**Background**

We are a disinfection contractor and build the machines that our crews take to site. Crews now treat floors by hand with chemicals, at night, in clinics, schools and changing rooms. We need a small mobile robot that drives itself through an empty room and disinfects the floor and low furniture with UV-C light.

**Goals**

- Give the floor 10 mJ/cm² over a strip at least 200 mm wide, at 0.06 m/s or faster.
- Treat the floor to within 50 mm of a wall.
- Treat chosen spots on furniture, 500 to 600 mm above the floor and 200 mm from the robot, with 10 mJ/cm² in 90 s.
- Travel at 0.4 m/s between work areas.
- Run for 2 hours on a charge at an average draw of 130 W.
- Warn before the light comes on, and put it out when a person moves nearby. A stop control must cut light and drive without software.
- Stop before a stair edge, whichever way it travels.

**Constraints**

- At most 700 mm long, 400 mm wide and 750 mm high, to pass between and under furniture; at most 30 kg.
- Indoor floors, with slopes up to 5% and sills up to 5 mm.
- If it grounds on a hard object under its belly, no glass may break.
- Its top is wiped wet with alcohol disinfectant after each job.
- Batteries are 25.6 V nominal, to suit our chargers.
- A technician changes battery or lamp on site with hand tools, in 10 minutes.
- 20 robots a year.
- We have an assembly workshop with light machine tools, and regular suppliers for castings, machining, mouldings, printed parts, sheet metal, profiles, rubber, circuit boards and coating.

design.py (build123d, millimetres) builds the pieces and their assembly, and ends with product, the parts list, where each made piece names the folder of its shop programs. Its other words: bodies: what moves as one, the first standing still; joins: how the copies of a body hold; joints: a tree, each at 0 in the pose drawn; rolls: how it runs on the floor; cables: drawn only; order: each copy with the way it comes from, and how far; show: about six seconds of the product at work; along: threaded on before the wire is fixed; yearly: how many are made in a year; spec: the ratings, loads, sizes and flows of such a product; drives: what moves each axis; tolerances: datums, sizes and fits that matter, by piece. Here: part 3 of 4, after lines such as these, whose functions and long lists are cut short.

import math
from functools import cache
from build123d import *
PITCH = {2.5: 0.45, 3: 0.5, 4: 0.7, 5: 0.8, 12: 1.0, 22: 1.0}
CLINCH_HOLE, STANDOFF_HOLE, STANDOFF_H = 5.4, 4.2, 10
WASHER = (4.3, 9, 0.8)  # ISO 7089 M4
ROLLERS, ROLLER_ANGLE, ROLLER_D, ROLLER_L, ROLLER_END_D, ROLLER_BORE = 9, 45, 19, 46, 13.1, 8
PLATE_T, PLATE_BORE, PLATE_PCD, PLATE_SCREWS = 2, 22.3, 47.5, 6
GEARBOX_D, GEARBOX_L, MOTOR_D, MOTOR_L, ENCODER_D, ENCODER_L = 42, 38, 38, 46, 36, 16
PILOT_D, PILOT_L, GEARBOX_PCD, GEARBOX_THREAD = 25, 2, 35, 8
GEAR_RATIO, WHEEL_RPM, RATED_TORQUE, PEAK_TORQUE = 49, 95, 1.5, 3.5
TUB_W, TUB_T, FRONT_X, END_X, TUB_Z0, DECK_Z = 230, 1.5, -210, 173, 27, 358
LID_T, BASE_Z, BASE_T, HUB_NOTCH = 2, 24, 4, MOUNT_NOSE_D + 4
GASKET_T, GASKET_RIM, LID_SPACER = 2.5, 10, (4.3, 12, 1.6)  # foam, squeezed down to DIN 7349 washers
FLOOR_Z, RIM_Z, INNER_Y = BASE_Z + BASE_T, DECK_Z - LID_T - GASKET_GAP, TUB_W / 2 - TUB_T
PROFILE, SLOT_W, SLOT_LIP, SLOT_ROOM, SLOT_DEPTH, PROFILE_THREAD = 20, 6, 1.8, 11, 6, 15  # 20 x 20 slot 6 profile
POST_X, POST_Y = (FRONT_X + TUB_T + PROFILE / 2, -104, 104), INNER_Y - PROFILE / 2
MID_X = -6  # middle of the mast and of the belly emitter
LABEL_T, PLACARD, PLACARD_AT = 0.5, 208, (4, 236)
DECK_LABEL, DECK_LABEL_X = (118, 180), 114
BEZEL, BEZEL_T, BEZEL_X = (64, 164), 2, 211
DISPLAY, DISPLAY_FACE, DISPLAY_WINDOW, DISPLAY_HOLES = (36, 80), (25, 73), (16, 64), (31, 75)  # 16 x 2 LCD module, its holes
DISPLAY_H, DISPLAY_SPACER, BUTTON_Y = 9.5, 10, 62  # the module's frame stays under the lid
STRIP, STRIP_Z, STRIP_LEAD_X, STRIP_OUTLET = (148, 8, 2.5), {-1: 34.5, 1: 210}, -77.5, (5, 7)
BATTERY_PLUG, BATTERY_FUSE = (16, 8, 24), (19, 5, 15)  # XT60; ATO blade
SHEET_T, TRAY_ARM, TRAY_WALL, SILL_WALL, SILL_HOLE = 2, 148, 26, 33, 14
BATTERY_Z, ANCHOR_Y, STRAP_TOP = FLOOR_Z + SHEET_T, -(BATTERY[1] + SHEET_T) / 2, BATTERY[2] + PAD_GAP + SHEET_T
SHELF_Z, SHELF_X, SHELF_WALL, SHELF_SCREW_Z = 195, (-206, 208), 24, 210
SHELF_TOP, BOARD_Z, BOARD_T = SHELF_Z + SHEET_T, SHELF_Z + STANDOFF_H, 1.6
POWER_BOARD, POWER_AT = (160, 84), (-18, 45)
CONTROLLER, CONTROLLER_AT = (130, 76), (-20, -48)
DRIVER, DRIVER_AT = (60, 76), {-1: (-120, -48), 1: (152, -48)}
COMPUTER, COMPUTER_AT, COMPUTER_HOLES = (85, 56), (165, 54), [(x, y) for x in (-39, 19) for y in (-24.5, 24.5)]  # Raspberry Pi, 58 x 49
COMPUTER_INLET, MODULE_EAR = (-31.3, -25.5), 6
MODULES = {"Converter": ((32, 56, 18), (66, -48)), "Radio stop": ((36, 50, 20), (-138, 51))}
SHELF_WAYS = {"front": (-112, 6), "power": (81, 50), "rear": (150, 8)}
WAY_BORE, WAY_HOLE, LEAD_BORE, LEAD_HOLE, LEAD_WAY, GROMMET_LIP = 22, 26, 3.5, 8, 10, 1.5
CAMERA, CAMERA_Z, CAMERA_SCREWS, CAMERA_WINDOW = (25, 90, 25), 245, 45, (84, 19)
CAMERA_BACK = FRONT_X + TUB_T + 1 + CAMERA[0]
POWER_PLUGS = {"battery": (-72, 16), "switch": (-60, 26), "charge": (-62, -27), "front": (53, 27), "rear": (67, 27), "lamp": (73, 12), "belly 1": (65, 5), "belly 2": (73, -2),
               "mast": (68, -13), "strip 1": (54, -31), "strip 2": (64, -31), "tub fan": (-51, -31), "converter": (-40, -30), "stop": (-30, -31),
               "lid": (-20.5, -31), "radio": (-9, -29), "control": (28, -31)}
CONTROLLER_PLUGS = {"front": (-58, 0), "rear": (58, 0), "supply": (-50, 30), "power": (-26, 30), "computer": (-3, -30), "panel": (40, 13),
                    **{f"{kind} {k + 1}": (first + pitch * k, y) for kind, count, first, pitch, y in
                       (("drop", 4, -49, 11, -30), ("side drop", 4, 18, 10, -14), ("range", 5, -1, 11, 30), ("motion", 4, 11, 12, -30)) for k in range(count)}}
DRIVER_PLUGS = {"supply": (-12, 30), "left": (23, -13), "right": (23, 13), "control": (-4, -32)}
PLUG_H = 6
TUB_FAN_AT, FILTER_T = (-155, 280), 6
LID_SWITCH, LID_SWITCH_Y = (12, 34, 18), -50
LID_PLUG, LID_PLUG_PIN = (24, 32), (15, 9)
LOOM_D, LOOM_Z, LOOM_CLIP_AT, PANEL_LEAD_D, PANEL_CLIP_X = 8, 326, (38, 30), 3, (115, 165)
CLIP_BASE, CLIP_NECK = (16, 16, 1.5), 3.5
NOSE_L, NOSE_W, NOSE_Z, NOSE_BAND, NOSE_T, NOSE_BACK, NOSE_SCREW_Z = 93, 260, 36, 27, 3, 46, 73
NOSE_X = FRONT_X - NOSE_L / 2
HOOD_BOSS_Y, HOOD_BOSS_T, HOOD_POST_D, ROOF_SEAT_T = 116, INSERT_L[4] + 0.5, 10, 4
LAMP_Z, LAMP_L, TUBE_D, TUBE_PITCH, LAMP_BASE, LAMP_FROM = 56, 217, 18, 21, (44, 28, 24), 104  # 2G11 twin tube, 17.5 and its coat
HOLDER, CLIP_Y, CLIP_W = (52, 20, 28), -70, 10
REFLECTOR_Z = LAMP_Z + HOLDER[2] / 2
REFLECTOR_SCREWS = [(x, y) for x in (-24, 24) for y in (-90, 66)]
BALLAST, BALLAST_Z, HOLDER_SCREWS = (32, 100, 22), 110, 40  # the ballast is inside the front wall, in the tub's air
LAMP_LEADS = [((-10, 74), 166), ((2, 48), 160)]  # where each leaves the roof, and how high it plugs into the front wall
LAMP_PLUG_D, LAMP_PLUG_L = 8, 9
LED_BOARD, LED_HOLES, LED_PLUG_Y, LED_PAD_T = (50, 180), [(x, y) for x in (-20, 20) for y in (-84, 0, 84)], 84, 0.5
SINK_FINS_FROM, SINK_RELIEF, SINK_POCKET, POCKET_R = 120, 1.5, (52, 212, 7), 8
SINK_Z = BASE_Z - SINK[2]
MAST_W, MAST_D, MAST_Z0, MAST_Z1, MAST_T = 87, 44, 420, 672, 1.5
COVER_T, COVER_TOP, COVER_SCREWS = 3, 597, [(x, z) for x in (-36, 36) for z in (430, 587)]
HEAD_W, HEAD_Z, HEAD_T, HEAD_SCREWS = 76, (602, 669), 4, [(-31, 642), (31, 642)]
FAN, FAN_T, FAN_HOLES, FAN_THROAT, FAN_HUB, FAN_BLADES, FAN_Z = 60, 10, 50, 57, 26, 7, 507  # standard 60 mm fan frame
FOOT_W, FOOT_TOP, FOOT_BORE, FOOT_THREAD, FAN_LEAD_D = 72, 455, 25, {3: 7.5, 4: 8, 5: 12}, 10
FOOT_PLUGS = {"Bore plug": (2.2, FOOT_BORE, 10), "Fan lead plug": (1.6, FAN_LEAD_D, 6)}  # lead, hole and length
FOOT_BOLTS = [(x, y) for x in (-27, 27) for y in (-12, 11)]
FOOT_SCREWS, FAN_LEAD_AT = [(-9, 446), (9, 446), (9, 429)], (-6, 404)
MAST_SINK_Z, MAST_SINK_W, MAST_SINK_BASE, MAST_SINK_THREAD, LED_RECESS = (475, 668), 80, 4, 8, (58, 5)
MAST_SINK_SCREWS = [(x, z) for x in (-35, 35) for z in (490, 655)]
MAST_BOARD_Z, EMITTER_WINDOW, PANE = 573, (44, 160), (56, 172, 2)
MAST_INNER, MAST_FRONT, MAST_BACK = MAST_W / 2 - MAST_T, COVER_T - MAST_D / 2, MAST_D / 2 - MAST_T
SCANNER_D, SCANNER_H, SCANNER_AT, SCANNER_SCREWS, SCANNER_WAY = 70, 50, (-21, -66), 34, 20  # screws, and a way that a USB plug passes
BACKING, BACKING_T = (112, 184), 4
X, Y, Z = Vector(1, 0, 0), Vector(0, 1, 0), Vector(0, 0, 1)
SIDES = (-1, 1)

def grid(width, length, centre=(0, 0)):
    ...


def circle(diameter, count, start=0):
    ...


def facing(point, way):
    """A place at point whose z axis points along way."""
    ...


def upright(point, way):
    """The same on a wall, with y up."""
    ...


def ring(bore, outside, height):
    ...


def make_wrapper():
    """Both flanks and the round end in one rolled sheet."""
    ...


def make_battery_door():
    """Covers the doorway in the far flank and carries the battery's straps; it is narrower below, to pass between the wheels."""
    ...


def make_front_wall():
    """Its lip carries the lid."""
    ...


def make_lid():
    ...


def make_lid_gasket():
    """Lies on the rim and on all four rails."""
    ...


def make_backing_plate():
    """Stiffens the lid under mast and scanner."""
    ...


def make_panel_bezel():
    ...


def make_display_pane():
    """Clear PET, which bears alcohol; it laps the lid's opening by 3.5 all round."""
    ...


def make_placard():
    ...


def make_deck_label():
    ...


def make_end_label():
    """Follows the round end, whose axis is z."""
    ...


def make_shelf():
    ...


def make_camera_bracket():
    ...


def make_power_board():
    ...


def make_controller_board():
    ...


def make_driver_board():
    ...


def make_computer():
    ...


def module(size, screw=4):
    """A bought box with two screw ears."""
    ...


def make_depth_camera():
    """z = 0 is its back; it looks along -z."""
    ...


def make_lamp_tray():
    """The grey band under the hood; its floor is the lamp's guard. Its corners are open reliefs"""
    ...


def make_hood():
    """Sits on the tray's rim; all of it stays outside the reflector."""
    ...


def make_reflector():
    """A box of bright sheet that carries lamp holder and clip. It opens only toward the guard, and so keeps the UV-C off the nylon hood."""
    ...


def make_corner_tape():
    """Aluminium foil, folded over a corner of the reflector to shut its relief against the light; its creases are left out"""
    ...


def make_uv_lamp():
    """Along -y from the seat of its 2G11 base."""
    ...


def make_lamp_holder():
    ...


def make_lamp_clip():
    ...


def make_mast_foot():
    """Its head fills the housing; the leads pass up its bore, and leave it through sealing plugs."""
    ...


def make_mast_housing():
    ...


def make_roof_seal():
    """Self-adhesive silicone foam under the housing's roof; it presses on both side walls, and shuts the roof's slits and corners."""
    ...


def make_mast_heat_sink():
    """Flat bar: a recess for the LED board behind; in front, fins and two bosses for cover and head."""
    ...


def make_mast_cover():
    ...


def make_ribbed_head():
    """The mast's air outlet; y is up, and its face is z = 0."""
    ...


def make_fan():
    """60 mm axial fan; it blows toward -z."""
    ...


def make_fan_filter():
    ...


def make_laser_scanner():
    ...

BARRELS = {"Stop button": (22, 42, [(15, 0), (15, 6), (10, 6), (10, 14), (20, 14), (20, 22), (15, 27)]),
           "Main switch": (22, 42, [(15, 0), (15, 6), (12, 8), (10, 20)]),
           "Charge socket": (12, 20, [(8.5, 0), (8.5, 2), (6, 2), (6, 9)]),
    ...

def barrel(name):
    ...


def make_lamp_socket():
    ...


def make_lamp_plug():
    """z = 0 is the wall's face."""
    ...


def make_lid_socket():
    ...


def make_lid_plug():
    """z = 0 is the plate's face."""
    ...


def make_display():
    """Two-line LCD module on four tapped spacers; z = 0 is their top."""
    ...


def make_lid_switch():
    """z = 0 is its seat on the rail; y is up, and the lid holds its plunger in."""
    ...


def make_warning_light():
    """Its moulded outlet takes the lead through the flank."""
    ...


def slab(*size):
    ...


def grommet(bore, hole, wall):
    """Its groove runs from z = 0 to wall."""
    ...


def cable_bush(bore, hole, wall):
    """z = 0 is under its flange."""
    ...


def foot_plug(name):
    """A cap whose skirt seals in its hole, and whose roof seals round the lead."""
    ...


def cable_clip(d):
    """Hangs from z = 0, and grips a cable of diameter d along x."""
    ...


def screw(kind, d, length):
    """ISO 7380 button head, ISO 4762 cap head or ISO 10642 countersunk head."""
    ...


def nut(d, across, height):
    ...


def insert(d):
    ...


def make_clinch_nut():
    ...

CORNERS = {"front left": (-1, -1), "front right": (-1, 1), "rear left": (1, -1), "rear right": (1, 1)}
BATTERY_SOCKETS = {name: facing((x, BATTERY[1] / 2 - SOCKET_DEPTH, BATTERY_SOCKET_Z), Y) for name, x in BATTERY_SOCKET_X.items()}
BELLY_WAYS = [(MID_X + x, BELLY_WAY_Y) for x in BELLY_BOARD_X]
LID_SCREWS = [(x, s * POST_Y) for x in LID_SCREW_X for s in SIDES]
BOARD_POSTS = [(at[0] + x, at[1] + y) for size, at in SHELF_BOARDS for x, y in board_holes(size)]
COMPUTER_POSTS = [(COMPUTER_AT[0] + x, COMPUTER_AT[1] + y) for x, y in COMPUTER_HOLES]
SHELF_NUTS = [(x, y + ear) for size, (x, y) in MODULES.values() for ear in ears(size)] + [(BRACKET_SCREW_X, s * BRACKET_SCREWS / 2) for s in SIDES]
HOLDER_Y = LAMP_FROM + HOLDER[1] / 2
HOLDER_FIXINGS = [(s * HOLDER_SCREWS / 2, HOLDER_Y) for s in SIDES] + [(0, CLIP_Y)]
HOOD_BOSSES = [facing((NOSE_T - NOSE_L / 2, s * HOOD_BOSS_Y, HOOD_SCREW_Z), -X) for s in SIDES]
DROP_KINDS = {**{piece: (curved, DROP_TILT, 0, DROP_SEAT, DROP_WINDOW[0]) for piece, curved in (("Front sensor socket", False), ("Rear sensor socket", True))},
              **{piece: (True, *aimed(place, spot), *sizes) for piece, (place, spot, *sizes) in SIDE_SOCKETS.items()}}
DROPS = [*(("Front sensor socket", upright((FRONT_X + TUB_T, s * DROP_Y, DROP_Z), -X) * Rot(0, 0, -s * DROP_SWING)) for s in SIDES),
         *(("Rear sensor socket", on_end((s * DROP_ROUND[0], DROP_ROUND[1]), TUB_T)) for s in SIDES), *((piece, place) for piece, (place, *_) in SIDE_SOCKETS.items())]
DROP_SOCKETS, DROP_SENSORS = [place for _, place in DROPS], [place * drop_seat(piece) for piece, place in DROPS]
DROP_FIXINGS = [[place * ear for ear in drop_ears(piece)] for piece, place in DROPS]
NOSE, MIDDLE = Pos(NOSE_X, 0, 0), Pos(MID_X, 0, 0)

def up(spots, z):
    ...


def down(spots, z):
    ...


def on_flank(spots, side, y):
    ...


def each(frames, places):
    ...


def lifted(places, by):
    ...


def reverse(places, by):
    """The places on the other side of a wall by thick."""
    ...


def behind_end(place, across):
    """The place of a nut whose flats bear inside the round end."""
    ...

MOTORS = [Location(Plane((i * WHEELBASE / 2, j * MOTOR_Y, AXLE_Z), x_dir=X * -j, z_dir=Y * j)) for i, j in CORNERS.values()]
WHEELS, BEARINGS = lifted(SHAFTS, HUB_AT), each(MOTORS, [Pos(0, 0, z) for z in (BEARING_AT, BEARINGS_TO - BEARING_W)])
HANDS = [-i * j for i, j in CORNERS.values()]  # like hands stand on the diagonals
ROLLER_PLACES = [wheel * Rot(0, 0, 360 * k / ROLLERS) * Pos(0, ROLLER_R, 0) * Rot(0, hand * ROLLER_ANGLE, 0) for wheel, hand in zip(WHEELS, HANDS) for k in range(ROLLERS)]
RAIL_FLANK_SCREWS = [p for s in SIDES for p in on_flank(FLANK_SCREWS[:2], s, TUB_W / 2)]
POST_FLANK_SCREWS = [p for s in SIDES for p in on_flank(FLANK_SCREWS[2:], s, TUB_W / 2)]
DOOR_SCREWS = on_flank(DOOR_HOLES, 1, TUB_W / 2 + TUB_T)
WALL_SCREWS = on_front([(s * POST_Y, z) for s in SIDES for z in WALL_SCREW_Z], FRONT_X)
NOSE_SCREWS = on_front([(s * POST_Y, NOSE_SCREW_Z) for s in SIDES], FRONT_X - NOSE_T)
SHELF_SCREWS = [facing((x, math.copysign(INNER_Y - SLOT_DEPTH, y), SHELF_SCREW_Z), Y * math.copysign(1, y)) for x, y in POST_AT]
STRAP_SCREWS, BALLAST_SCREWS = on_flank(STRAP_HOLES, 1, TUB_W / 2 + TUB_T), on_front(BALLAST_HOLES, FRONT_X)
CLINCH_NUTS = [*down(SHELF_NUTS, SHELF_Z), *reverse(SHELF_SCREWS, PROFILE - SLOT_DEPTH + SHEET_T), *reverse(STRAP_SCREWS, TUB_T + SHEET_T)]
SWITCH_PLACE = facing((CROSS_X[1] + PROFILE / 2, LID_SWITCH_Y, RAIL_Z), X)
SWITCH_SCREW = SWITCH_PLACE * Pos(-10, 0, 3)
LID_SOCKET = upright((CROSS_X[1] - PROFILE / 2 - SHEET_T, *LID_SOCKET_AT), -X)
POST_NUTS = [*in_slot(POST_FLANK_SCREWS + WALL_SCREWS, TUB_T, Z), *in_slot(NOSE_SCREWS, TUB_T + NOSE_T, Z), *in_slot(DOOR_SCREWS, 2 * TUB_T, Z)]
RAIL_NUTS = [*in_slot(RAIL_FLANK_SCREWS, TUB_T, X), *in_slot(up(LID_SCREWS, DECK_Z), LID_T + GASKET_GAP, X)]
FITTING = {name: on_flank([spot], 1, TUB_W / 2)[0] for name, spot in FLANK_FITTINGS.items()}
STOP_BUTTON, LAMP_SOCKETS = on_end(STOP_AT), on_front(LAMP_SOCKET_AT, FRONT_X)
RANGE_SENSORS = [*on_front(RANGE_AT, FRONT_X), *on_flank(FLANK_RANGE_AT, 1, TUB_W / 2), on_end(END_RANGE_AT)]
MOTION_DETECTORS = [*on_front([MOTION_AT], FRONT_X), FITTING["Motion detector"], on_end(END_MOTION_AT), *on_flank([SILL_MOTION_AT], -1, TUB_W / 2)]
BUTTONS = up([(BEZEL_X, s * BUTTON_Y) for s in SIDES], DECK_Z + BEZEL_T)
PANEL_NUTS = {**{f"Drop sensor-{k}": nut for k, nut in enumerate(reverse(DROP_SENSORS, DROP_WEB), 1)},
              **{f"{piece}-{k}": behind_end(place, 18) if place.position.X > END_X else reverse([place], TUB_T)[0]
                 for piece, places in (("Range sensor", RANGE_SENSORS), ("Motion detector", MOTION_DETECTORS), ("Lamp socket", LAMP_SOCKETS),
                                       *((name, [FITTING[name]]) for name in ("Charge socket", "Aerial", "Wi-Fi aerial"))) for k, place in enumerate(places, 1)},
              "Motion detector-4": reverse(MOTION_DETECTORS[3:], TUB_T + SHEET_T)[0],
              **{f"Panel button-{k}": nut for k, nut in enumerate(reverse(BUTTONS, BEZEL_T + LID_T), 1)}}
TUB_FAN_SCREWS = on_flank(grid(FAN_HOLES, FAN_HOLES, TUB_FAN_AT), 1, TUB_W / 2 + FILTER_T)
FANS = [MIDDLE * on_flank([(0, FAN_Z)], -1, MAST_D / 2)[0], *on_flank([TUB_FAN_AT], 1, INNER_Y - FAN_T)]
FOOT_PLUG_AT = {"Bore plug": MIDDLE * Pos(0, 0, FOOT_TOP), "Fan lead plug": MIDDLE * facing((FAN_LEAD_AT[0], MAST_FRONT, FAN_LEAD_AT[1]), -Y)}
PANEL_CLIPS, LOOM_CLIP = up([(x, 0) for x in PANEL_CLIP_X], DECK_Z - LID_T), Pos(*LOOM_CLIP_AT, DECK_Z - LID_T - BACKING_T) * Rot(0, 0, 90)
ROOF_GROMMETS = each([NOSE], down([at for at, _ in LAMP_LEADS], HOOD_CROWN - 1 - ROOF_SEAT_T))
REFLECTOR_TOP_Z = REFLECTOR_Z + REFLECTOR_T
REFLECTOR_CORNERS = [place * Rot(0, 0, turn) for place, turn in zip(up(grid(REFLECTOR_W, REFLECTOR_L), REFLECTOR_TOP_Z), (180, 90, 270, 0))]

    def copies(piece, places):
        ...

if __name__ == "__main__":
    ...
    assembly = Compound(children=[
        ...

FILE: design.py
        LID_SOCKET * make_lid_socket(),  # Lid socket-1
        LID_SOCKET * make_lid_plug(),  # Lid plug-1
        SWITCH_PLACE * make_lid_switch(),  # Lid switch-1
        SWITCH_SCREW * screw("ISO7380", 4, 8),  # Switch screw, thread lock-1
        make_shelf(),  # Shelf-1
        *copies(screw("ISO4762", 4, 20), SHELF_SCREWS),  # Shelf screw, thread lock
        *copies(make_clinch_nut(), CLINCH_NUTS),  # Clinch nut
        *copies(ring(3, STANDOFF_HOLE, STANDOFF_H), up(BOARD_POSTS, SHELF_Z)),  # Board standoff
        *copies(ring(2.5, STANDOFF_HOLE, STANDOFF_H), up(COMPUTER_POSTS, SHELF_Z)),  # Computer standoff
        *copies(grommet(WAY_BORE, WAY_HOLE, SHEET_T), up(SHELF_WAYS.values(), SHELF_Z)),  # Shelf grommet
        Pos(*POWER_AT, BOARD_Z) * make_power_board(),  # Power board-1
        Pos(*CONTROLLER_AT, BOARD_Z) * make_controller_board(),  # Controller board-1
        *copies(make_driver_board(), up(DRIVER_AT.values(), BOARD_Z)),  # Driver board
        *copies(screw("ISO7380", 3, 6), up(BOARD_POSTS, BOARD_Z + BOARD_T)),  # Board screw, nylon patch
        Pos(*COMPUTER_AT, BOARD_Z) * make_computer(),  # Computer-1
        *copies(screw("ISO7380", 2.5, 8), up(COMPUTER_POSTS, BOARD_Z + BOARD_T)),  # Computer screw
        Pos(*MODULES["Converter"][1], SHELF_TOP) * module(MODULES["Converter"][0]),  # Converter-1
        Pos(*MODULES["Radio stop"][1], SHELF_TOP) * module(MODULES["Radio stop"][0]),  # Radio stop-1
        make_camera_bracket(),  # Camera bracket-1
        *copies(screw("ISO7380", 4, 8), up(SHELF_NUTS, SHELF_TOP + SHEET_T)),  # Module screw, nylon patch
        facing((CAMERA_BACK, 0, CAMERA_Z), X) * make_depth_camera(),  # Depth camera-1
        *copies(screw("ISO7380", 3, 6), [facing((CAMERA_BACK + SHEET_T, s * CAMERA_SCREWS / 2, CAMERA_Z), X) for s in SIDES]),  # Camera screw, nylon patch
        make_front_wall(),  # Front wall-1
        *copies(screw("ISO7380", 4, 6), WALL_SCREWS),  # Wall screw, thread lock
        *copies(make_lamp_socket(), LAMP_SOCKETS),  # Lamp socket
        *copies(make_lamp_plug(), LAMP_SOCKETS),  # Lamp plug
        upright((FRONT_X + TUB_T, 0, BALLAST_Z), X) * Rot(0, 0, 90) * module(BALLAST, 3),  # Ballast-1
        *copies(screw("ISO7380", 3, 8), BALLAST_SCREWS),  # Ballast screw
        *copies(barrel("Range sensor"), RANGE_SENSORS),  # Range sensor
        *copies(barrel("Motion detector"), MOTION_DETECTORS),  # Motion detector
        make_wrapper(),  # Wrapper-1
        *copies(screw("ISO7380", 4, 6), RAIL_FLANK_SCREWS + POST_FLANK_SCREWS),  # Flank screw, thread lock
        make_battery_door(),  # Battery door-1
        *copies(screw("ISO7380", 4, 8), DOOR_SCREWS),  # Door screw, nylon patch
        STOP_BUTTON * barrel("Stop button"),  # Stop button-1
        FITTING["Main switch"] * barrel("Main switch"),  # Main switch-1
        FITTING["Charge socket"] * barrel("Charge socket"),  # Charge socket-1
        FITTING["Aerial"] * barrel("Aerial"),  # Aerial-1
        FITTING["Wi-Fi aerial"] * barrel("Wi-Fi aerial"),  # Wi-Fi aerial-1
        *copies(nut(22, 27, 5), [behind_end(STOP_BUTTON, 27), *reverse([FITTING["Main switch"]], TUB_T), *reverse([LID_SOCKET], SHEET_T)]),  # Switch nut
        *copies(nut(12, 18, 6), PANEL_NUTS.values()),  # Panel nut
        *copies(make_fan(), FANS),  # Fan
        on_flank([TUB_FAN_AT], 1, TUB_W / 2)[0] * make_fan_filter(),  # Fan filter-1
        *copies(screw("ISO7380", 3, 22), TUB_FAN_SCREWS),  # Filter screw
        *copies(nut(3, 5.5, 4), reverse(TUB_FAN_SCREWS, FILTER_T + TUB_T + FAN_T) + reverse(BALLAST_SCREWS, TUB_T + SHEET_T)),  # Lock nut
        *copies(make_warning_light(), [on_flank([(MID_X, STRIP_Z[s])], s, TUB_W / 2)[0] for s in SIDES]),  # Warning light
        NOSE * make_lamp_tray(),  # Lamp tray-1
        *copies(ring(*WASHER), NOSE_SCREWS),  # Tray washer
        *copies(screw("ISO7380", 4, 10), lifted(NOSE_SCREWS, WASHER[2])),  # Tray screw, thread lock
        NOSE * make_hood(),  # Hood-1
        *copies(insert(4), each([NOSE], HOOD_BOSSES)),  # Hood insert
        *copies(insert(3), each([NOSE], down(REFLECTOR_SCREWS, REFLECTOR_TOP_Z))),  # Reflector insert
        *copies(screw("ISO7380", 4, 10), lifted(each([NOSE], HOOD_BOSSES), NOSE_T)),  # Hood screw, nylon patch
        *copies(cable_bush(LEAD_BORE, LEAD_HOLE, ROOF_SEAT_T + 0.5), ROOF_GROMMETS),  # Roof grommet
        NOSE * make_reflector(),  # Reflector-1
        *copies(make_corner_tape(), each([NOSE], REFLECTOR_CORNERS)),  # Corner tape
        *copies(screw("ISO7380", 3, 6), each([NOSE], down(REFLECTOR_SCREWS, REFLECTOR_Z))),  # Reflector screw, nylon patch
        *copies(screw("ISO7380", 3, 8), each([NOSE], up(HOLDER_FIXINGS, REFLECTOR_TOP_Z))),  # Lamp screw, thread lock
        NOSE * Pos(0, LAMP_FROM, LAMP_Z) * make_lamp_holder(),  # Lamp holder-1
        NOSE * Pos(0, CLIP_Y, LAMP_Z) * make_lamp_clip(),  # Lamp clip-1
        NOSE * Pos(0, LAMP_FROM, LAMP_Z) * make_uv_lamp(),  # UV lamp-1
        make_lid_gasket(),  # Lid gasket-1
        make_lid(),  # Lid-1
        *copies(ring(*LID_SPACER), up(LID_SCREWS, RIM_Z)),  # Lid spacer
        *copies(screw("ISO7380", 4, 8), up(LID_SCREWS, DECK_Z)),  # Lid screw, nylon patch
        make_backing_plate(),  # Backing plate-1
        *copies(cable_clip(PANEL_LEAD_D), PANEL_CLIPS),  # Panel lead clip
        LOOM_CLIP * cable_clip(LOOM_D),  # Loom clip-1
        MIDDLE * make_mast_foot(),  # Mast foot-1
        *copies(screw("ISO7380", 5, 16), each([MIDDLE], down(FOOT_BOLTS, DECK_Z - LID_T - BACKING_T))),  # Foot bolt, thread lock
        MIDDLE * make_mast_housing(),  # Mast housing-1

        *copies(screw("ISO7380", 4, 8), [MIDDLE * facing((s * MAST_W / 2, y, z), X * s) for s in SIDES for y, z in FOOT_SCREWS]),  # Housing screw, thread lock
        MIDDLE * Pos(0, (MAST_FRONT + MAST_BACK) / 2, MAST_Z1 - MAST_T - GASKET_T) * make_roof_seal(),  # Roof seal-1
        FOOT_PLUG_AT["Bore plug"] * foot_plug("Bore plug"),  # Bore plug-1
        FOOT_PLUG_AT["Fan lead plug"] * foot_plug("Fan lead plug"),  # Fan lead plug-1
        MIDDLE * make_mast_heat_sink(),  # Mast heat sink-1
        *copies(screw("ISO7380", 3, 8), each([MIDDLE], on_flank(MAST_SINK_SCREWS, 1, MAST_D / 2))),  # Sink screw, thread lock
        MIDDLE * facing((0, MAST_D / 2, MAST_BOARD_Z), Y) * slab(*PANE),  # Quartz window-1
        MIDDLE * make_mast_cover(),  # Mast cover-1
        MIDDLE * facing((0, MAST_FRONT - HEAD_T, 0), -Y) * make_ribbed_head(),  # Ribbed head-1
        *copies(screw("ISO7380", 3, 8), each([MIDDLE], on_flank(COVER_SCREWS, -1, MAST_D / 2) + on_flank(HEAD_SCREWS, -1, HEAD_T - MAST_FRONT))),  # Cover screw, thread lock
        *copies(screw("ISO7380", 3, 14), each(FANS[:1], up(grid(FAN_HOLES, FAN_HOLES), FAN_T))),  # Fan screw, thread lock
        Pos(*SCANNER_AT, DECK_Z) * make_laser_scanner(),  # Laser scanner-1
        *copies(screw("ISO7380", 3, 12), down(grid(SCANNER_SCREWS, SCANNER_SCREWS, SCANNER_AT), DECK_Z - LID_T - BACKING_T)),  # Scanner screw, nylon patch
        make_panel_bezel(),  # Panel bezel-1
        Pos(BEZEL_X, 0, DECK_Z) * make_display_pane(),  # Display pane-1
        Pos(BEZEL_X, 0, DECK_Z - LID_T) * make_display(),  # Display-1
        *copies(screw("ISO7380", 2.5, 8), up(grid(*DISPLAY_HOLES, (BEZEL_X, 0)), DECK_Z + BEZEL_T)),  # Display screw
        *copies(barrel("Panel button"), BUTTONS),  # Panel button
        on_flank([PLACARD_AT], -1, TUB_W / 2)[0] * make_placard(),  # Placard-1
        Pos(END_X, 0, 0) * make_end_label(),  # End label-1
        Pos(DECK_LABEL_X, 0, DECK_Z) * make_deck_label(),  # Deck label-1
    ])


# The product

# Mecanum wheels shake the robot, so these screws are locked, by thread lock or by a nylon patch.
LOCKS = {**dict.fromkeys(("Mount bolt", "Gearbox screw", "End screw", "Plate screw", "Axle screw", "Post bolt", "Rail bolt", "Switch screw", "Shelf screw",
                          "Socket plate screw", "Wall screw", "Flank screw", "Tray screw", "Lamp screw", "Foot bolt", "Housing screw", "Sink screw", "Cover screw", "Fan screw"), "thread lock"),
         **dict.fromkeys(("Belly screw", "LED board screw", "Anchor screw", "Strap screw", "Board screw", "Module screw", "Camera screw", "Socket screw", "Door screw",
                          "Grille screw", "Hood screw", "Reflector screw", "Lid screw", "Scanner screw"), "nylon patch")}


def full(piece):
    return f"{piece}, {LOCKS[piece]}" if piece in LOCKS else piece


def named(piece, first=1, last=None):
    return [f"{full(piece)}-{k}" for k in range(first, (last or first) + 1)]


def share(piece, count, k):
    """The k-th run of count copies."""
    return named(piece, k * count + 1, (k + 1) * count)


def axis_of(place):
    return Plane(place).z_dir


def put(names, way=Z, travel=40):
    return {"put": [names] if isinstance(names, str) else names, "from": way, "travel": travel}


def moved_in(names, *path):
    return {"put": [names] if isinstance(names, str) else names, "path": list(path)}


def group(name, *steps):
    first = steps[0] if isinstance(steps[0], dict) else {"put": [steps[0]]}
    return {"group": name, "steps": [first, *steps[1:]]}


def driven(piece, places, first=1, travel=30):
    """Steps that put in copies along their own axes."""
    return [put(name, axis_of(place), travel) for name, place in zip(named(piece, first, first + len(places) - 1), places)]


def plates_of(k):
    return share("Left-hand plate" if HANDS[k] < 0 else "Right-hand plate", 2, HANDS[:k].count(HANDS[k]))


def drive_steps(k):
    out = axis_of(MOTORS[k])
    inner, outer = ([f"Bearing {part} ring-{n}" for part in ("outer", "inner")] for n in (2 * k + 1, 2 * k + 2))
    return [group(f"axle {k + 1}", f"Stub axle-{k + 1}", put(inner, out, 60), put([f"Inner spacer-{k + 1}", f"Outer spacer-{k + 1}"], out, 60), put(outer, out, 60)),
            group(f"drive {k + 1}", f"Motor mount-{k + 1}", put(f"@axle {k + 1}", -out, 80), put(f"Pilot spacer-{k + 1}", -out),
                  put([f"Gearmotor-{k + 1}", f"Gearmotor shaft-{k + 1}"], -out, 60), put(share("Gearbox screw", 4, k), out)),
            put(f"@drive {k + 1}", Z, 80), put(share("Mount bolt", 4, k), -Z)]


def wheel_steps(k):
    out, steps = axis_of(WHEELS[k]), []
    for end, (plate, way) in enumerate(zip(plates_of(k), (out, -out))):
        steps += [put(plate, way), put(share("Plate screw", PLATE_SCREWS, 2 * k + end), way)]
    for n in range(k * ROLLERS, (k + 1) * ROLLERS):
        along, bushes, screws = axis_of(ROLLER_PLACES[n]), share("Roller bush", 2, n), share("Axle screw", 2, n)
        steps += [group(f"roller {n + 1}", f"Roller-{n + 1}", put(bushes[0], along, 16), put(bushes[1], -along, 16), put(f"Roller axle-{n + 1}", along, 52)),
                  put(f"@roller {n + 1}", Plane(ROLLER_PLACES[n]).y_dir, 25), put(screws[0], along, 16), put(screws[1], -along, 16)]
    return [group(f"wheel {k + 1}", f"Hub-{k + 1}", *steps), put(f"@wheel {k + 1}", out, 60), put(f"End washer-{k + 1}", out), put(named("End screw", k + 1), out)]


def panel_nut(fitting):
    return f"Panel nut-{list(PANEL_NUTS).index(fitting) + 1}"


def socket_of(k):
    pieces = [piece for piece, _ in DROPS[:k + 1]]
    return f"{pieces[-1]}-{pieces.count(pieces[-1])}"


def socket_steps(k):
    """A drop sensor goes into its socket, and that onto its wall from inside; under the shelf it comes round the shelf's end."""
    out, aim, at = axis_of(DROP_SOCKETS[k]), axis_of(DROP_SENSORS[k]), DROP_SOCKETS[k].position
    aside = [Vector(45, -at.Y / 2)] if at.Z < SHELF_Z else []
    return [group(f"drop sensor {k + 1}", socket_of(k), *driven("Socket insert", DROP_FIXINGS[k], 2 * k + 1), put(f"Drop sensor-{k + 1}", aim, 100), put(panel_nut(f"Drop sensor-{k + 1}"), -aim)),
            moved_in(f"@drop sensor {k + 1}", out * (-3 if "Rear" in socket_of(k) else -25), *aside, Z * (DECK_Z + 30 - at.Z)), *driven("Socket screw", DROP_FIXINGS[k], 2 * k + 1)]


def fitted(fitting, place, *aside, nut=None):
    """A fitting goes into the tub's wall from outside; its nut comes down into the tub, aside where a rail is in the way."""
    out, length = axis_of(place), BARRELS[fitting.rsplit("-", 1)[0]][1]
    return [put(fitting, out, length + 10), moved_in(nut or panel_nut(fitting), out * -(length + 14), *aside, Z * (DECK_Z + 20 - place.position.Z))]


def lead(d, finish, *corners):
    """A cable along straight runs between corners, with round bends."""
    points = [Vector(c) for c in corners]
    through = [(points[0], points[1] - points[0])]
    for k, (a, b, c) in enumerate(zip(points, points[1:], points[2:])):
        u, v = b - a, c - b
        back = min(4 * d * math.tan(math.radians(u.get_angle(v)) / 2), u.length * (0.49 if k else 0.95), v.length * (0.49 if k < len(points) - 3 else 0.95))
        through += [(b - u.normalized() * back, u), (b + v.normalized() * back, v)]
    through.append((points[-1], points[-1] - points[-2]))
    return {"d": d, "finish": finish, "through": [["chassis", p, way.normalized()] for p, way in through]}


def at_level(point, z):
    return Vector(point.X, point.Y, z)


def over(a, z, b):
    """Corners from a to level z, across, and on to b."""
    return [a, at_level(a, z), at_level(b, z), b]


def plug(at, spot):
    return Vector(at[0] + spot[0], at[1] + spot[1], BOARD_Z + BOARD_T + PLUG_H)


def power(name):
    return plug(POWER_AT, POWER_PLUGS[name])


def controller(name):
    return plug(CONTROLLER_AT, CONTROLLER_PLUGS[name])


def driver(end, name):
    return plug(DRIVER_AT[end], DRIVER_PLUGS[name])


def terminal(name, x=0, y=0):
    size, at = MODULES[name]
    return Vector(at[0] + x, at[1] + y, SHELF_TOP + size[2])


def way(name, k, z):
    """The k-th place in a grommet of the shelf."""
    x, y = circle(13, 8)[k]
    return Vector(SHELF_WAYS[name][0] + x, SHELF_WAYS[name][1] + y, z)


def tail(place, name, aside=0, out=22):
    """From the back of a panel fitting straight inward."""
    return [(place * Pos(0, aside, -BARRELS[name][1] - z)).position for z in (0, out)]


def down_to(corners, end, z=None):
    """On from the last corner at its own level, or at z, and down to end."""
    return [*corners[:-1], *over(corners[-1], z, end)] if z else [*corners, at_level(end, corners[-1].Z), end]


def usb(y, z, out):
    socket = Vector(COMPUTER_AT[0] + 43.5, COMPUTER_AT[1] + y, BOARD_Z + z)
    return [socket, socket + X * out]


def from_lid_socket(aside, above, out):
    return [(LID_SOCKET * Pos(aside, above, -BARRELS["Lid socket"][1] - z)).position for z in (0, out)]


def into_loom(aside, above, out):
    return [LOOM_START + Vector(aside, -y, above) for y in (0, out)]


BLACK, GREY, RED, WHITE, YELLOW = "black rubber", "grey plastic", "red plastic", "white plastic", "yellow plastic"
INLET = Vector(COMPUTER_AT[0] + COMPUTER_INLET[0], COMPUTER_AT[1] + COMPUTER_INLET[1] - 3.5, BOARD_Z + BOARD_T + 1.6)
LOOM_START, LOOM_END = (LOOM_CLIP * Pos(-16, 0, -CLIP_NECK - LOOM_D / 2)).position, (LID_SOCKET * Pos(0, 0, LID_PLUG[1])).position
DISPLAY_Z, PANEL_LEAD_Z, BELLY_LEAD_Z = DECK_Z - LID_T - DISPLAY_SPACER - BOARD_T, DECK_Z - LID_T - CLIP_NECK - PANEL_LEAD_D / 2, SINK_Z + SINK_POCKET[2] - LED_PAD_T - BOARD_T - 1.2
POLES = [(Pos(0, 0, BATTERY_Z) * BATTERY_SOCKETS["plug"] * Pos(s * 3.6, -BATTERY_PLUG[1] / 2, BATTERY_PLUG[2] - 4)).position for s in SIDES]
BALLAST_TOP = Vector(FRONT_X + TUB_T + BALLAST[2] / 2, 0, BALLAST_Z + BALLAST[0] / 2)

# Rails and what hangs on them:
#   25.6 V, 15 A   battery > main fuse and keyed plug, both in the pack's face > power board > main switch > F1, F2, F3
#   charging, 3 A  charge socket > F4 > blocking diode > battery, ahead of the main switch; a charger on the socket holds drives and emitters off
#   stop chain     the warning lights' fuse > stop button > lid switch > radio stop > both relay coils, and the gates of the three soft-start transistors
#   people         any motion detector > latch on the controller board > control lead > opens the coil circuit of K2, with no software between
#   drives, 10 A   F1 > relay K1 > transistor > two driver boards > four gearmotors, 1.1 A rated and 2.4 A at the bridges' limit
#   emitters, 5 A  F2 > relay K2 > a transistor for the floor (ballast 0.9 A, two LED boards 0.4 A each) and one for the mast (LED board, fan); a fuse and a shunt to each
#   logic, 3 A     F3 > converter, and through 0.5 A radio stop, tub fan and the warning lights, which flash before the emitters light
#   5 V, 5 A       converter > computer by USB-C (scanner, camera, Wi-Fi, serial lead) and, through 1.1 A, controller (encoders, drop, range and motion sensors, display, buttons)
#   lid, 14 cores  mast LEDs and fan from the power board, display and buttons from the controller, scanner from the computer > lid socket > lid plug > loom
# Relay and transistor each cut their rail, and the controller reads the rail behind both: it finds a welded contact or a shorted transistor at every start.
# It also reads the current of each emitter and of the mast's fan, and ends the run with an alarm when one is off by a fifth: a dark lamp, a loose plug, a blown fuse, a dead string.
# The loom is 730 long, so the lid stands on the floor beside the robot before its one plug is pulled. Nothing is plugged onto the computer's bare pins.
# The mast is for spots: at 0.2 m it gives 10 mJ/cm2 in a minute. The hood comes off only with both lamp plugs pulled.
CABLES = [
    *(lead(3.5, colour, *over(pole, z, way("power", k, 200))[:-1], *over(way("power", k, 200), z + 62, power("battery") + Y * dy)[1:])
      for pole, colour, z, k, dy in zip(POLES, (BLACK, RED), (172, 177), (4, 2), (-2.5, 2.5))),
    *(lead(3.5, RED, *down_to(tail(FITTING["Main switch"], "Main switch", aside, out), power("switch") + X * dx, z)) for aside, out, dx, z in ((6, 16, -2.5, 262), (-6, 22, 2.5, 257))),
    lead(4, BLACK, *down_to(tail(FITTING["Charge socket"], "Charge socket", 0, 56), power("charge"))),
    lead(3, YELLOW, *down_to(tail(STOP_BUTTON, "Stop button", 0, 54), power("stop"))),
    lead(2.6, YELLOW, *over((SWITCH_PLACE * Pos(8, -LID_SWITCH[2] / 2, LID_SWITCH[0] / 2)).position, 288, power("lid"))),
    lead(4.2, GREY, *over(terminal("Radio stop", 0, -14), 240, power("radio"))),
    lead(2.6, BLACK, *down_to(tail(FITTING["Aerial"], "Aerial"), terminal("Radio stop", 0, 14))),
    lead(3.5, RED, *over(power("converter"), 246, terminal("Converter", 0, 20))),
    lead(3, RED, *over(terminal("Converter", 8, -18), 240, INLET - Y * 22), INLET),
    lead(2.6, RED, *over(terminal("Converter", -8, -24), 240, controller("supply"))),
    lead(4.5, GREY, *over(controller("power"), 234, power("control"))),
    lead(2.6, GREY, *over(controller("computer"), 257, usb(-1, 13, 16)[1]), usb(-1, 13, 0)[0]),
    lead(1.6, BLACK, *down_to([Vector(TUB_FAN_AT[0] + 20, INNER_Y - FAN_T - y, TUB_FAN_AT[1] - 27) for y in (0, 14)], power("tub fan"))),
    *(lead(4.5, RED, *over(power(name), z, driver(end, "supply"))) for name, end, z in (("front", -1, 267), ("rear", 1, 244))),
    *(lead(4, GREY, *over(controller(name), z, driver(end, "control"))) for name, end, z in (("front", -1, 236), ("rear", 1, 250))),
    *(lead(4.5, BLACK, start, at_level(start, 120), way(name, k, 165), *over(way(name, k, 165), z, driver(i, side))[1:])
      for motor, (i, _), name, k, side, z in zip(MOTORS, CORNERS.values(), ("front", "front", "rear", "rear"), (5, 7, 5, 7), ("left", "right") * 2, (244, 244, 236, 236))
      for start in [(motor * Pos(0, ENCODER_D / 2 + PLUG_H, -GEARBOX_L - MOTOR_L - ENCODER_L / 2)).position]),
    *(lead(2.6, GREY, *down_to(tail(sensor, "Drop sensor", 0, out), controller(f"drop {n + 1}"))) for n, (sensor, out) in enumerate(zip(DROP_SENSORS, (12, 16, 12, 16)))),
    *(lead(2.6, GREY, *corners, Vector(SHELF_X[1] - 14, s * 30, corners[-1].Z - 4), *over(Vector(SHELF_X[1] + 22, s * 18, corners[-1].Z - 4), 267 + 4 * n, controller(f"side drop {n + 1}")))
      for n, s in enumerate(SIDES) for corners in [tail(DROP_SENSORS[4 + n], "Drop sensor", 0, 8)]),
    *(lead(2.6, GREY, *tail(DROP_SENSORS[6 + n], "Drop sensor", 0, 14), (255, s * 30, 296), *down_to([Vector(200, s * 10, 284 + 2 * s)], controller(f"side drop {n + 3}"))) for n, s in enumerate(SIDES)),
    *(lead(2.6, GREY, *down_to(tail(sensor, "Range sensor", 0, out), controller(f"range {n + 1}"))) for n, (sensor, out) in enumerate(zip(RANGE_SENSORS, (20, 14, 14, 14)))),
    lead(2.6, GREY, *tail(RANGE_SENSORS[4], "Range sensor"), *over(way("rear", 1, RANGE_SENSORS[4].position.Z), 275, controller("range 5"))),
    *(lead(2.6, GREY, *down_to(tail(sensor, "Motion detector", 0, out), controller(f"motion {n + 1}"), z))
      for n, (sensor, out, z) in enumerate(zip(MOTION_DETECTORS, (38, 38, 24), (None, None, 278)))),
    *(lead(2.6, GREY, start, knee, at_level(knee, 100), *over(Vector(knee.X, -POST_Y, 150), 236, controller("motion 4"))) for start, knee in [tail(MOTION_DETECTORS[3], "Motion detector", 0, 9)]),
    lead(3.5, WHITE, *over(power("lamp"), 279, way("front", 3, 150))[:-1], *over(way("front", 3, 200), 150, BALLAST_TOP - Y * 40)[1:]),
    *(lead(3.5, WHITE, *down_to(tail(socket, "Lamp socket", 0, 24), BALLAST_TOP + Y * y, 139)) for socket, y in zip(LAMP_SOCKETS, (42, 18))),
    *(lead(3.5, WHITE, (FRONT_X - LAMP_PLUG_L, y, z), (FRONT_X - 15, y, z), ((FRONT_X + NOSE_X + x) / 2 - 7, y, z + rise), (NOSE_X + x, y, z - 6),
           *over(Vector(NOSE_X + x, y, z - 6), 96, Vector(NOSE_X + 2 * s, HOLDER_Y, REFLECTOR_Z))[1:])
      for ((x, y), z), rise, s in zip(LAMP_LEADS, (17, 12), SIDES)),
    lead(2, WHITE, *over(power("strip 1"), 316, Vector(STRIP_LEAD_X, -POST_Y, STRIP_Z[-1])), (STRIP_LEAD_X, TUB_T - INNER_Y, STRIP_Z[-1])),
    lead(2, WHITE, *down_to([power("strip 2"), at_level(power("strip 2"), 230), Vector(POWER_AT[0], POWER_AT[1] + 4, 230)], Vector(STRIP_LEAD_X, POST_Y, STRIP_Z[1])),
         (STRIP_LEAD_X, INNER_Y - TUB_T, STRIP_Z[1])),
    *(lead(2.2, WHITE, *over(power(f"belly {n + 1}"), 308, Vector(x + 2, y - 2, BELLY_LEAD_Z)), (x, -LED_PLUG_Y - 4, BELLY_LEAD_Z)) for n, (x, y) in enumerate(BELLY_WAYS)),
    lead(3.5, BLACK, (CAMERA_BACK, 38, CAMERA_Z), (CAMERA_BACK + 22, 38, CAMERA_Z), (CAMERA_BACK + 22, 20, 294), at_level(usb(-1, 6, 24)[1], 294), *usb(-1, 6, 24)[::-1]),
    lead(3.5, BLACK, *tail(FITTING["Wi-Fi aerial"], "Wi-Fi aerial", 0, 50), at_level(usb(-19, 13, 18)[1], 272), *usb(-19, 13, 18)[::-1]),
    # From the lid's socket into the tub
    lead(3.5, WHITE, *down_to(from_lid_socket(0, -4, 14), power("mast"), 270)),
    lead(3, GREY, *down_to(from_lid_socket(4, 3, 24), controller("panel"), 262)),
    lead(3.5, BLACK, *down_to(from_lid_socket(-4, 3, 34), usb(-19, 6, 28)[1], 274), usb(-19, 6, 0)[0]),
    # On the lid: the loom lies in a loop between the cross rails, and its leads fan out behind the clip
    lead(LOOM_D, BLACK, LOOM_START, LOOM_START + Y * 66, *((x, y, LOOM_Z) for x, y in ((-55, 80), (-55, 24), (112, 24), (112, -28), (-55, -28), (-55, -82), (30, -82))),
         LOOM_END - X * 36, LOOM_END),
    lead(2.2, WHITE, *into_loom(-2, 1, 18), *((MID_X, 0, z) for z in (LOOM_START.Z - 2, FOOT_TOP + 7)),
         (MID_X, MAST_BACK - 1.6, MAST_SINK_Z[0] - 6), (MID_X, MAST_BACK - 1.6, MAST_BOARD_Z - LED_PLUG_Y - 4)),
    lead(1.6, GREY, *into_loom(-2, -2, 24), *((MID_X + FAN_LEAD_AT[0], -4, z) for z in (LOOM_START.Z - 4, FAN_LEAD_AT[1])), (MID_X + FAN_LEAD_AT[0], -MAST_D / 2 - 5, FAN_LEAD_AT[1]),
         (MID_X - 18, -MAST_D / 2 - 3, MAST_Z0), (MID_X - 25, -MAST_D / 2 - 3, FAN_Z - FAN / 2 - 12), (MID_X - 25, -MAST_D / 2 - 3, FAN_Z - FAN / 2)),
    lead(3.5, BLACK, *into_loom(1, -2, 50), (*SCANNER_AT, LOOM_START.Z - 6), (*SCANNER_AT, DECK_Z)),
    lead(PANEL_LEAD_D, GREY, *into_loom(2, 1.5, 14), (PANEL_CLIP_X[0] - 30, 0, PANEL_LEAD_Z), (PANEL_CLIP_X[1] + 10, 0, PANEL_LEAD_Z), (BEZEL_X - 26, 0, DISPLAY_Z), (BEZEL_X - DISPLAY[0] / 2, 0, DISPLAY_Z)),
    *(lead(2, GREY, *over(tail(button, "Panel button")[0], 328, Vector(BEZEL_X, s * 25, DISPLAY_Z))) for s, button in zip(SIDES, BUTTONS)),
]

STAINLESS, SHEET, BAR, EXTRUSION = "stainless steel 304", "aluminium 5052-H32", "aluminium 6061-T6", "aluminium 6063-T6"
MADE = {
    "Base plate": (SHEET, "black anodised aluminium"), "Motor mount": (BAR, "black anodised aluminium"), "Hub": (BAR, "black anodised aluminium"),
    "Stub axle": ("stainless steel 303", "stainless steel"), **dict.fromkeys(DROP_KINDS, ("PA12", "black plastic")),
    "Left-hand plate": (SHEET, "aluminium"), "Right-hand plate": (SHEET, "aluminium"), "Roller": ("rubber EPDM", "black rubber"),
    "Roller bush": ("acetal (POM)", "black plastic"), "Roller axle": ("stainless steel 303", "stainless steel"),
    "Belly heat sink": (BAR, "black anodised aluminium"), "Belly tray": ("PA12", "#d4d8d8 paint"), "LED board": ("FR4", "white plastic"), "Thermal pad": ("silicone", "grey rubber"),
    "Belly grille": (STAINLESS, "stainless steel"), "Pane gasket": ("foam", "grey rubber"), "Roof seal": ("foam", "#ebe6e2 rubber"), "Display pane": ("PET", "clear"),
    "Battery tray": (SHEET, "aluminium"), "Strap anchor": (SHEET, "aluminium"), "Battery strap": (SHEET, "aluminium"), "Strap pad": ("foam", "black rubber"),
    "Post": (EXTRUSION, "aluminium"), "Left rail": (EXTRUSION, "aluminium"), "Right rail": (EXTRUSION, "aluminium"), "Cross rail": (EXTRUSION, "aluminium"),
    "Shelf": (SHEET, "aluminium"), "Camera bracket": (SHEET, "aluminium"), "Socket plate": (SHEET, "aluminium"),
    "Power board": ("FR4", "green plastic"), "Controller board": ("FR4", "green plastic"), "Driver board": ("FR4", "green plastic"),
    "Front wall": (STAINLESS, "stainless steel"), "Wrapper": (STAINLESS, "stainless steel"), "Lid": (STAINLESS, "stainless steel"), "Lid gasket": ("foam", "black rubber"),
    "Battery door": (STAINLESS, "stainless steel"), "Lamp tray": (SHEET, "aluminium"), "Hood": ("PA12", "#f4eeea paint"), "Reflector": ("aluminium 1050-H14", "aluminium"),
    "Backing plate": (SHEET, "aluminium"), "Mast foot": (BAR, "#8a908c paint"), "Mast housing": (SHEET, "#ebe6e2 paint"), "Mast cover": (SHEET, "#ebe6e2 paint"),
    "Mast heat sink": (BAR, "black anodised aluminium"), "Ribbed head": (BAR, "#e2d2b2 paint"), "Panel bezel": ("ABS", "#efe2da plastic"),
    "Placard": ("PET", "#e6e4ee plastic"), "End label": ("PET", "#e6e4e0 plastic"), "Deck label": ("PET", "#e2d8d0 plastic"),
}
STANDARD = {
    "Mount bolt": "ISO7380 M5x12", "Gearbox screw": "ISO4762 M4x12", "Bearing outer ring": "BEARING 6802", "Bearing inner ring": "BEARING 6802",
    "End washer": "ISO7089 M4", "End screw": "ISO4762 M4x25", "Plate screw": "ISO7380 M4x8", "Axle screw": "ISO7380 M3x8", "Socket insert": "INSERT M3x6", "Socket screw": "ISO7380 M3x6",
    "Belly screw": "ISO7380 M4x12", "LED board screw": "ISO7380 M3x6", "Anchor screw": "ISO7380 M4x8", "Strap screw": "ISO7380 M4x8", "Post bolt": "ISO7380 M5x16", "Rail bolt": "ISO4762 M5x25",
    "Switch screw": "ISO7380 M4x8", "Shelf screw": "ISO4762 M4x20", "Clinch nut": "CLINCH M4", "Board standoff": "STANDOFF M3x10", "Computer standoff": "STANDOFF M2.5x10", "Ballast screw": "ISO7380 M3x8",
    "Board screw": "ISO7380 M3x6", "Computer screw": "ISO7380 M2.5x8", "Module screw": "ISO7380 M4x8", "Camera screw": "ISO7380 M3x6", "Wall screw": "ISO7380 M4x6",
    "Flank screw": "ISO7380 M4x6", "Panel nut": "ISO4035 M12x1", "Filter screw": "ISO7380 M3x22", "Lock nut": "ISO10511 M3", "Tray screw": "ISO7380 M4x10",
    "Hood insert": "INSERT M4x8", "Reflector insert": "INSERT M3x6", "Hood screw": "ISO7380 M4x10", "Reflector screw": "ISO7380 M3x6", "Lamp screw": "ISO7380 M3x8",
    "Lid screw": "ISO7380 M4x8", "Foot bolt": "ISO7380 M5x16", "Housing screw": "ISO7380 M4x8", "Sink screw": "ISO7380 M3x8", "Cover screw": "ISO7380 M3x8",
    "Fan screw": "ISO7380 M3x14", "Scanner screw": "ISO7380 M3x12", "Display screw": "ISO7380 M2.5x8", "Tray washer": "ISO7089 M4", "Door screw": "ISO7380 M4x8",
    "Grille screw": "ISO10642 M3x8", "Socket plate screw": "ISO7380 M4x6",
}
BRIGHT = ("End screw", "Plate screw", "Axle screw", "Flank screw", "Wall screw", "Lid screw", "Housing screw", "Sink screw", "Display screw", "Tray screw", "Hood screw",
          "Belly screw", "LED board screw", "Mount bolt", "Post bolt", "Door screw", "Strap screw", "Socket screw", "Ballast screw", "Grille screw")


def thread(d, start, length, male=False):
    return {"male": male, "d": d, "pitch": PITCH[d], "from": Vector(start), "to": Vector(start) + Z * length}


def unit(name, material, finish, grams, *threads):
    return {"bought": name, "material": material, "finish": finish, "grams": grams, **({"threads": list(threads)} if threads else {})}


def fitting(piece, name, finish, grams, material="PBT-GF30"):
    d, length, _ = BARRELS[piece]
    return unit(name, material, finish, grams, thread(d, (0, 0, 0), -length, male=True))


GEARMOTOR = f"DC gear motor 42 mm, 24 V 20 W, {GEAR_RATIO}:1, with encoder and suppression capacitors"
UNITS = {
    "Gearmotor": unit(GEARMOTOR, "steel", "steel", 540, *(thread(4, spot, -GEARBOX_THREAD) for spot in circle(GEARBOX_PCD, 4, 45))),
    "Gearmotor shaft": unit(GEARMOTOR, "steel", "steel", 15),
    "Inner spacer": unit("bearing spacer for inner rings 15 x 17 x 8", "steel", "steel", 3),
    "Outer spacer": unit("bearing spacer for outer rings 21 x 24 x 8", "steel", "steel", 6.5),
    "Pilot spacer": unit("bearing spacer for outer rings 21 x 24 x 2", "steel", "steel", 1.6),
    "Battery": unit("LiFePO4 battery 25.6 V 20 Ah with protection board, thermistor, fuse holder, XT60 socket and handle", "ABS", "#24405e plastic", 4900),
    "Battery plug": unit("plug XT60, 30 A", "PA6", "yellow plastic", 5),
    "Computer": unit("single-board computer Raspberry Pi 4, 5 V 6 W", "FR4", "green plastic", 55),
    "Converter": unit("DC-DC converter 24 V to 5 V 5 A", "aluminium", "aluminium", 60),
    "Radio stop": unit("radio stop receiver 868 MHz 24 V with relay contact and socket for an external aerial", "ABS", "grey plastic", 45),
    "Main fuse": unit("blade fuse ATO 32 V 15 A", "PA6", "blue plastic", 1.5),
    "Depth camera": unit("depth camera USB 5 V 2 W", "aluminium", "dark grey plastic", 72, *(thread(3, (s * CAMERA_SCREWS / 2, 0), -6) for s in SIDES)),
    "Laser scanner": unit("2D laser scanner USB 5 V 2 W", "ABS", "#1e2622 plastic", 190, *(thread(3, spot, 8) for spot in grid(SCANNER_SCREWS, SCANNER_SCREWS))),
    "Display": unit("LCD module 16 x 2, 5 V, I2C, on spacers", "FR4", "#8c9480 plastic", 35, *(thread(2.5, spot, -DISPLAY_SPACER) for spot in grid(*DISPLAY_HOLES))),
    "Lid switch": unit("plunger interlock switch 30 V 1 A", "PA6", "black plastic", 12),
    "Fan": unit("axial fan 60 x 10, 24 V 1.5 W", "PBT-GF30", "#20282a plastic", 26),
    "Fan filter": unit("fan guard 60 mm with filter mat", "ABS", "black plastic", 10),
    "Warning light": unit("LED light strip 24 V 1 W, self-adhesive", "PC", "white plastic", 5),
    "UV lamp": unit("UV-C twin-tube lamp 2G11 18 W, with FEP coat 0.25 thick that holds broken glass", "glass", "clear", 70),
    "Lamp holder": unit("lamp holder 2G11", "PBT-GF30", "white plastic", 16, *(thread(3, (s * HOLDER_SCREWS / 2, HOLDER[1] / 2, HOLDER[2] / 2), -8) for s in SIDES)),
    "Lamp clip": unit("lamp clip for 2G11 twin tubes", "stainless steel", "stainless steel", 8, thread(3, (0, 0, HOLDER[2] / 2), (TUBE_D - HOLDER[2]) / 2)),
    "Corner tape": unit("self-adhesive aluminium foil tape 20 x 0.1, silicone adhesive", "aluminium", "aluminium", 0.1),
    "Ballast": unit("electronic ballast 24 V DC for an 18 W lamp", "aluminium", "aluminium", 90),
    "Lamp plug": unit("two-pole plug for a lamp lead, 300 V 1 A", "PA6", "white plastic", 2),
    "Quartz window": unit("quartz glass 172 x 56 x 2", "glass", "clear", 42),
    "Belly window": unit("quartz glass 219 x 59 x 1.5, corners R8", "glass", "clear", 42),
    "Slot nut": unit("slot nut M4 for slot 6, with spring ball", "steel", "zinc steel", 2, thread(4, (0, 0, -0.4), -4.5)),
    "Tray sleeve": unit("knurled compression limiter 4.5 x 6 x 8", "brass", "brass", 0.8),
    "Lid spacer": unit("thick washer DIN 7349 4.3 x 12 x 1.6", "stainless steel", "stainless steel", 1.2),
    "Switch nut": unit("panel nut M22 x 1", "brass", "nickel", 8, thread(22, (0, 0, 0), 5)),
    "Shelf grommet": unit("grommet 22 for a 26 hole", "rubber", "black rubber", 2),
    "Cable bush": unit("open cable bush 10 for a 14 hole", "rubber", "black rubber", 0.5),
    "Roof grommet": unit("flanged strain relief grommet for a 3.5 cable, 8 hole", "silicone", "white plastic", 0.5),
    "Bore plug": unit("sealing plug for a 2.2 cable, 25 hole", "silicone", "grey rubber", 2.5),
    "Fan lead plug": unit("sealing plug for a 1.6 cable, 10 hole", "silicone", "grey rubber", 0.5),
    "Panel lead clip": unit("self-adhesive cable clip for a 3 cable", "PA6", "white plastic", 0.8),
    "Loom clip": unit("self-adhesive cable clip for an 8 cable", "PA6", "white plastic", 1.3),
    "Lid plug": unit("circular plug, 15 poles and shield, keyed, with locking ring, 60 V 5 A", "brass", "nickel", 30),
    "Lid socket": fitting("Lid socket", "circular panel socket M22, 15 poles and shield, keyed, 60 V 5 A", "nickel", 20, "brass"),
    "Stop button": fitting("Stop button", "emergency stop button 22 mm, latching, 30 V 3 A", "red plastic", 50),
    "Main switch": fitting("Main switch", "rotary main switch 22 mm, 32 V 20 A", "black plastic", 45),
    "Charge socket": fitting("Charge socket", "charge socket GX12, 30 V 5 A", "nickel", 10, "brass"),
    "Lamp socket": fitting("Lamp socket", "two-pole panel socket M12, finger-safe, 300 V 1 A", "white plastic", 4),
    "Wi-Fi aerial": fitting("Wi-Fi aerial", "external puck antenna with USB Wi-Fi adapter, 5 V", "black plastic", 35),
    "Aerial": fitting("Aerial", "external puck antenna 868 MHz", "black plastic", 30),
    "Motion detector": fitting("Motion detector", "passive infrared motion detector M12, 120 degrees, 5 V, output high while nobody moves", "grey plastic", 6),
    "Range sensor": fitting("Range sensor", "ultrasonic range sensor M12, 5 V", "nickel", 15, "brass"),
    "Drop sensor": fitting("Drop sensor", "infrared time-of-flight sensor M12, 1 m, 5 V, output high while it sees the floor", "nickel", 14, "brass"),
    "Panel button": fitting("Panel button", "flat push button 12 mm, IP65, with panel seal", "stainless steel", 8, "stainless steel"),
}

WHEEL_NAMES = [f"{corner} wheel" for corner in CORNERS]
ALL_ROLLERS = range(4 * ROLLERS)
SLOT_NUTS = list(zip(named("Slot nut", 1, len(POST_NUTS + RAIL_NUTS)), POST_NUTS + RAIL_NUTS))
LID_SPACERS = named("Lid spacer", 1, len(LID_SCREWS))
FLOOR_NUTS, FLANGE_NUTS = (share("Clinch nut", len(SHELF_NUTS), k) for k in range(2))
STRAP_NUTS = named("Clinch nut", len(SHELF_NUTS + SHELF_SCREWS) + 1, len(CLINCH_NUTS))
SHELF_INSERTS = named("Board standoff", 1, len(BOARD_POSTS)) + named("Computer standoff", 1, 4) + FLOOR_NUTS
FRONT_FITTINGS = [*named("Range sensor", 1, 2), "Motion detector-1", *named("Lamp socket", 1, 2)]

def nuts_in(bar, way, travel):
    """Slides into a post or rail the slot nuts that stand in it; bar is a point of its axis."""
    return [put(name, way, travel) for name, place in sorted(SLOT_NUTS, key=lambda nut: nut[1].position.dot(way))
            if abs(Plane(place).x_dir.dot(way)) > 0.9 and (place.position - Vector(bar)).cross(way).length < PROFILE]


def roll(mm, seconds):
    return {"move": {"roll": mm}, "seconds": seconds}


product = {
    "name": "UV disinfection mobile robot on mecanum wheels",
    "yearly": 20,
    "pieces": {**{name: {"folder": name.lower().replace(" ", "_").replace("-", "_"), "material": material, "finish": finish} for name, (material, finish) in MADE.items()},
               **{full(name): {"bought": size, **({"finish": "stainless steel"} if name in BRIGHT else {})} for name, size in STANDARD.items()}, **UNITS},
    "bodies": {
        "chassis": ["Base plate-1"],
        **{wheel: [*(f"{full(piece)}-{k + 1}" for piece in ("Hub", "Stub axle", "Gearmotor shaft", "Inner spacer", "End washer", "End screw")), *share("Bearing inner ring", 2, k), *plates_of(k),
                   *share("Plate screw", 2 * PLATE_SCREWS, k), *share("Roller axle", ROLLERS, k), *share("Axle screw", 2 * ROLLERS, k)] for k, wheel in enumerate(WHEEL_NAMES)},
        **{f"roller {n + 1}": [f"Roller-{n + 1}", *share("Roller bush", 2, n)] for n in ALL_ROLLERS}},
    "joins": [
        *([bush, f"Roller-{n + 1}", "press"] for n in ALL_ROLLERS for bush in share("Roller bush", 2, n)),
        # The bearings sit in light transition fits, js6 and JS7, and are shut in both ways
        *([name, f"{seat}-{k + 1}", "press"] for k in range(4) for part, seat in (("outer", "Motor mount"), ("inner", "Stub axle")) for name in share(f"Bearing {part} ring", 2, k)),
        *([name, "Shelf-1", "press"] for name in SHELF_INSERTS + FLANGE_NUTS), *([name, "Battery tray-1", "press"] for name in named("Cable bush", 1, 2)),
        *([name, f"Battery strap-{k // 2 + 1}", "press"] for k, name in enumerate(STRAP_NUTS)),
        # Sleeves and inserts are knurled, and melted into the nylon; the rubber bushes hold by their own squeeze and flange
        *([name, "Belly tray-1", "press"] for name in named("Tray sleeve", 1, 4)),
        *([name, "Hood-1", "press"] for name in named("Hood insert", 1, 2) + named("Reflector insert", 1, 4) + named("Roof grommet", 1, 2)),
        *([name, socket_of(k), "press"] for k in range(len(DROPS)) for name in share("Socket insert", 2, k)),
        *([pad, seat, "glue"] for k, seat in enumerate((*named("Battery strap", 1, 2), "Battery door-1")) for pad in share("Strap pad", 2, k)),
        *([name, "Lid-1", "glue"] for name in ("Lid gasket-1", *LID_SPACERS)),
        *([name, "Reflector-1", "glue"] for name in named("Corner tape", 1, len(REFLECTOR_CORNERS))),
        *([name, "Wrapper-1", "glue"] for name in ("Placard-1", "End label-1", "Warning light-1", "Warning light-2")), ["Deck label-1", "Lid-1", "glue"],
        *([name, f"Belly window-{k + 1}", "glue"] for k in range(2) for name in share("Pane gasket", 2, k)), ["Roof seal-1", "Mast housing-1", "glue"],
        *([name, "Lid-1", "glue"] for name in named("Panel lead clip", 1, 2)), ["Loom clip-1", "Backing plate-1", "glue"],
        # The deck is wiped wet, so all that covers a hole in it is bedded in silicone, as the mast's window is.
        *([name, "Lid-1", "glue"] for name in ("Display pane-1", "Panel bezel-1", "Mast foot-1", "Laser scanner-1")), ["Quartz window-1", "Mast housing-1", "glue"],
        *([f"{name}-1", "Mast foot-1", "press"] for name in FOOT_PLUGS),
        # Sprung contacts grip the pins of lamp, plugs and fuse
        ["UV lamp-1", "Lamp holder-1", "press"], ["UV lamp-1", "Lamp clip-1", "clamp"], ["Battery plug-1", "Battery-1", "press"], ["Main fuse-1", "Battery-1", "press"],
        *([f"Lamp plug-{k}", f"Lamp socket-{k}", "press"] for k in (1, 2)), ["Lid plug-1", "Lid socket-1", "press"]],
    "joints": [
        *({"name": wheel, "type": "hinge", "on": "chassis", "moves": wheel, "at": place.position, "axis": Y} for wheel, place in zip(WHEEL_NAMES, WHEELS)),
        *({"name": f"roller {n + 1}", "type": "hinge", "on": WHEEL_NAMES[n // ROLLERS], "moves": f"roller {n + 1}", "at": place.position, "axis": axis_of(place)}
          for n, place in enumerate(ROLLER_PLACES))],
    # With no brake it is for level floors: 3.5 N m a wheel at the bridges' limit, against 0.5 to speed up on a slope of 5%.
    "drives": [{"joint": wheel, "by": [f"Gearmotor-{k + 1}", f"Gearmotor shaft-{k + 1}"], "rated": RATED_TORQUE, "peak": PEAK_TORQUE, "speed": WHEEL_RPM * 6, "brake": False}
               for k, wheel in enumerate(WHEEL_NAMES)],
    "rolls": {"along": [-1, 0, 0], "wheels": [[wheel, *share("Roller", ROLLERS, k)] for k, wheel in enumerate(WHEEL_NAMES)]},
    "cables": CABLES,
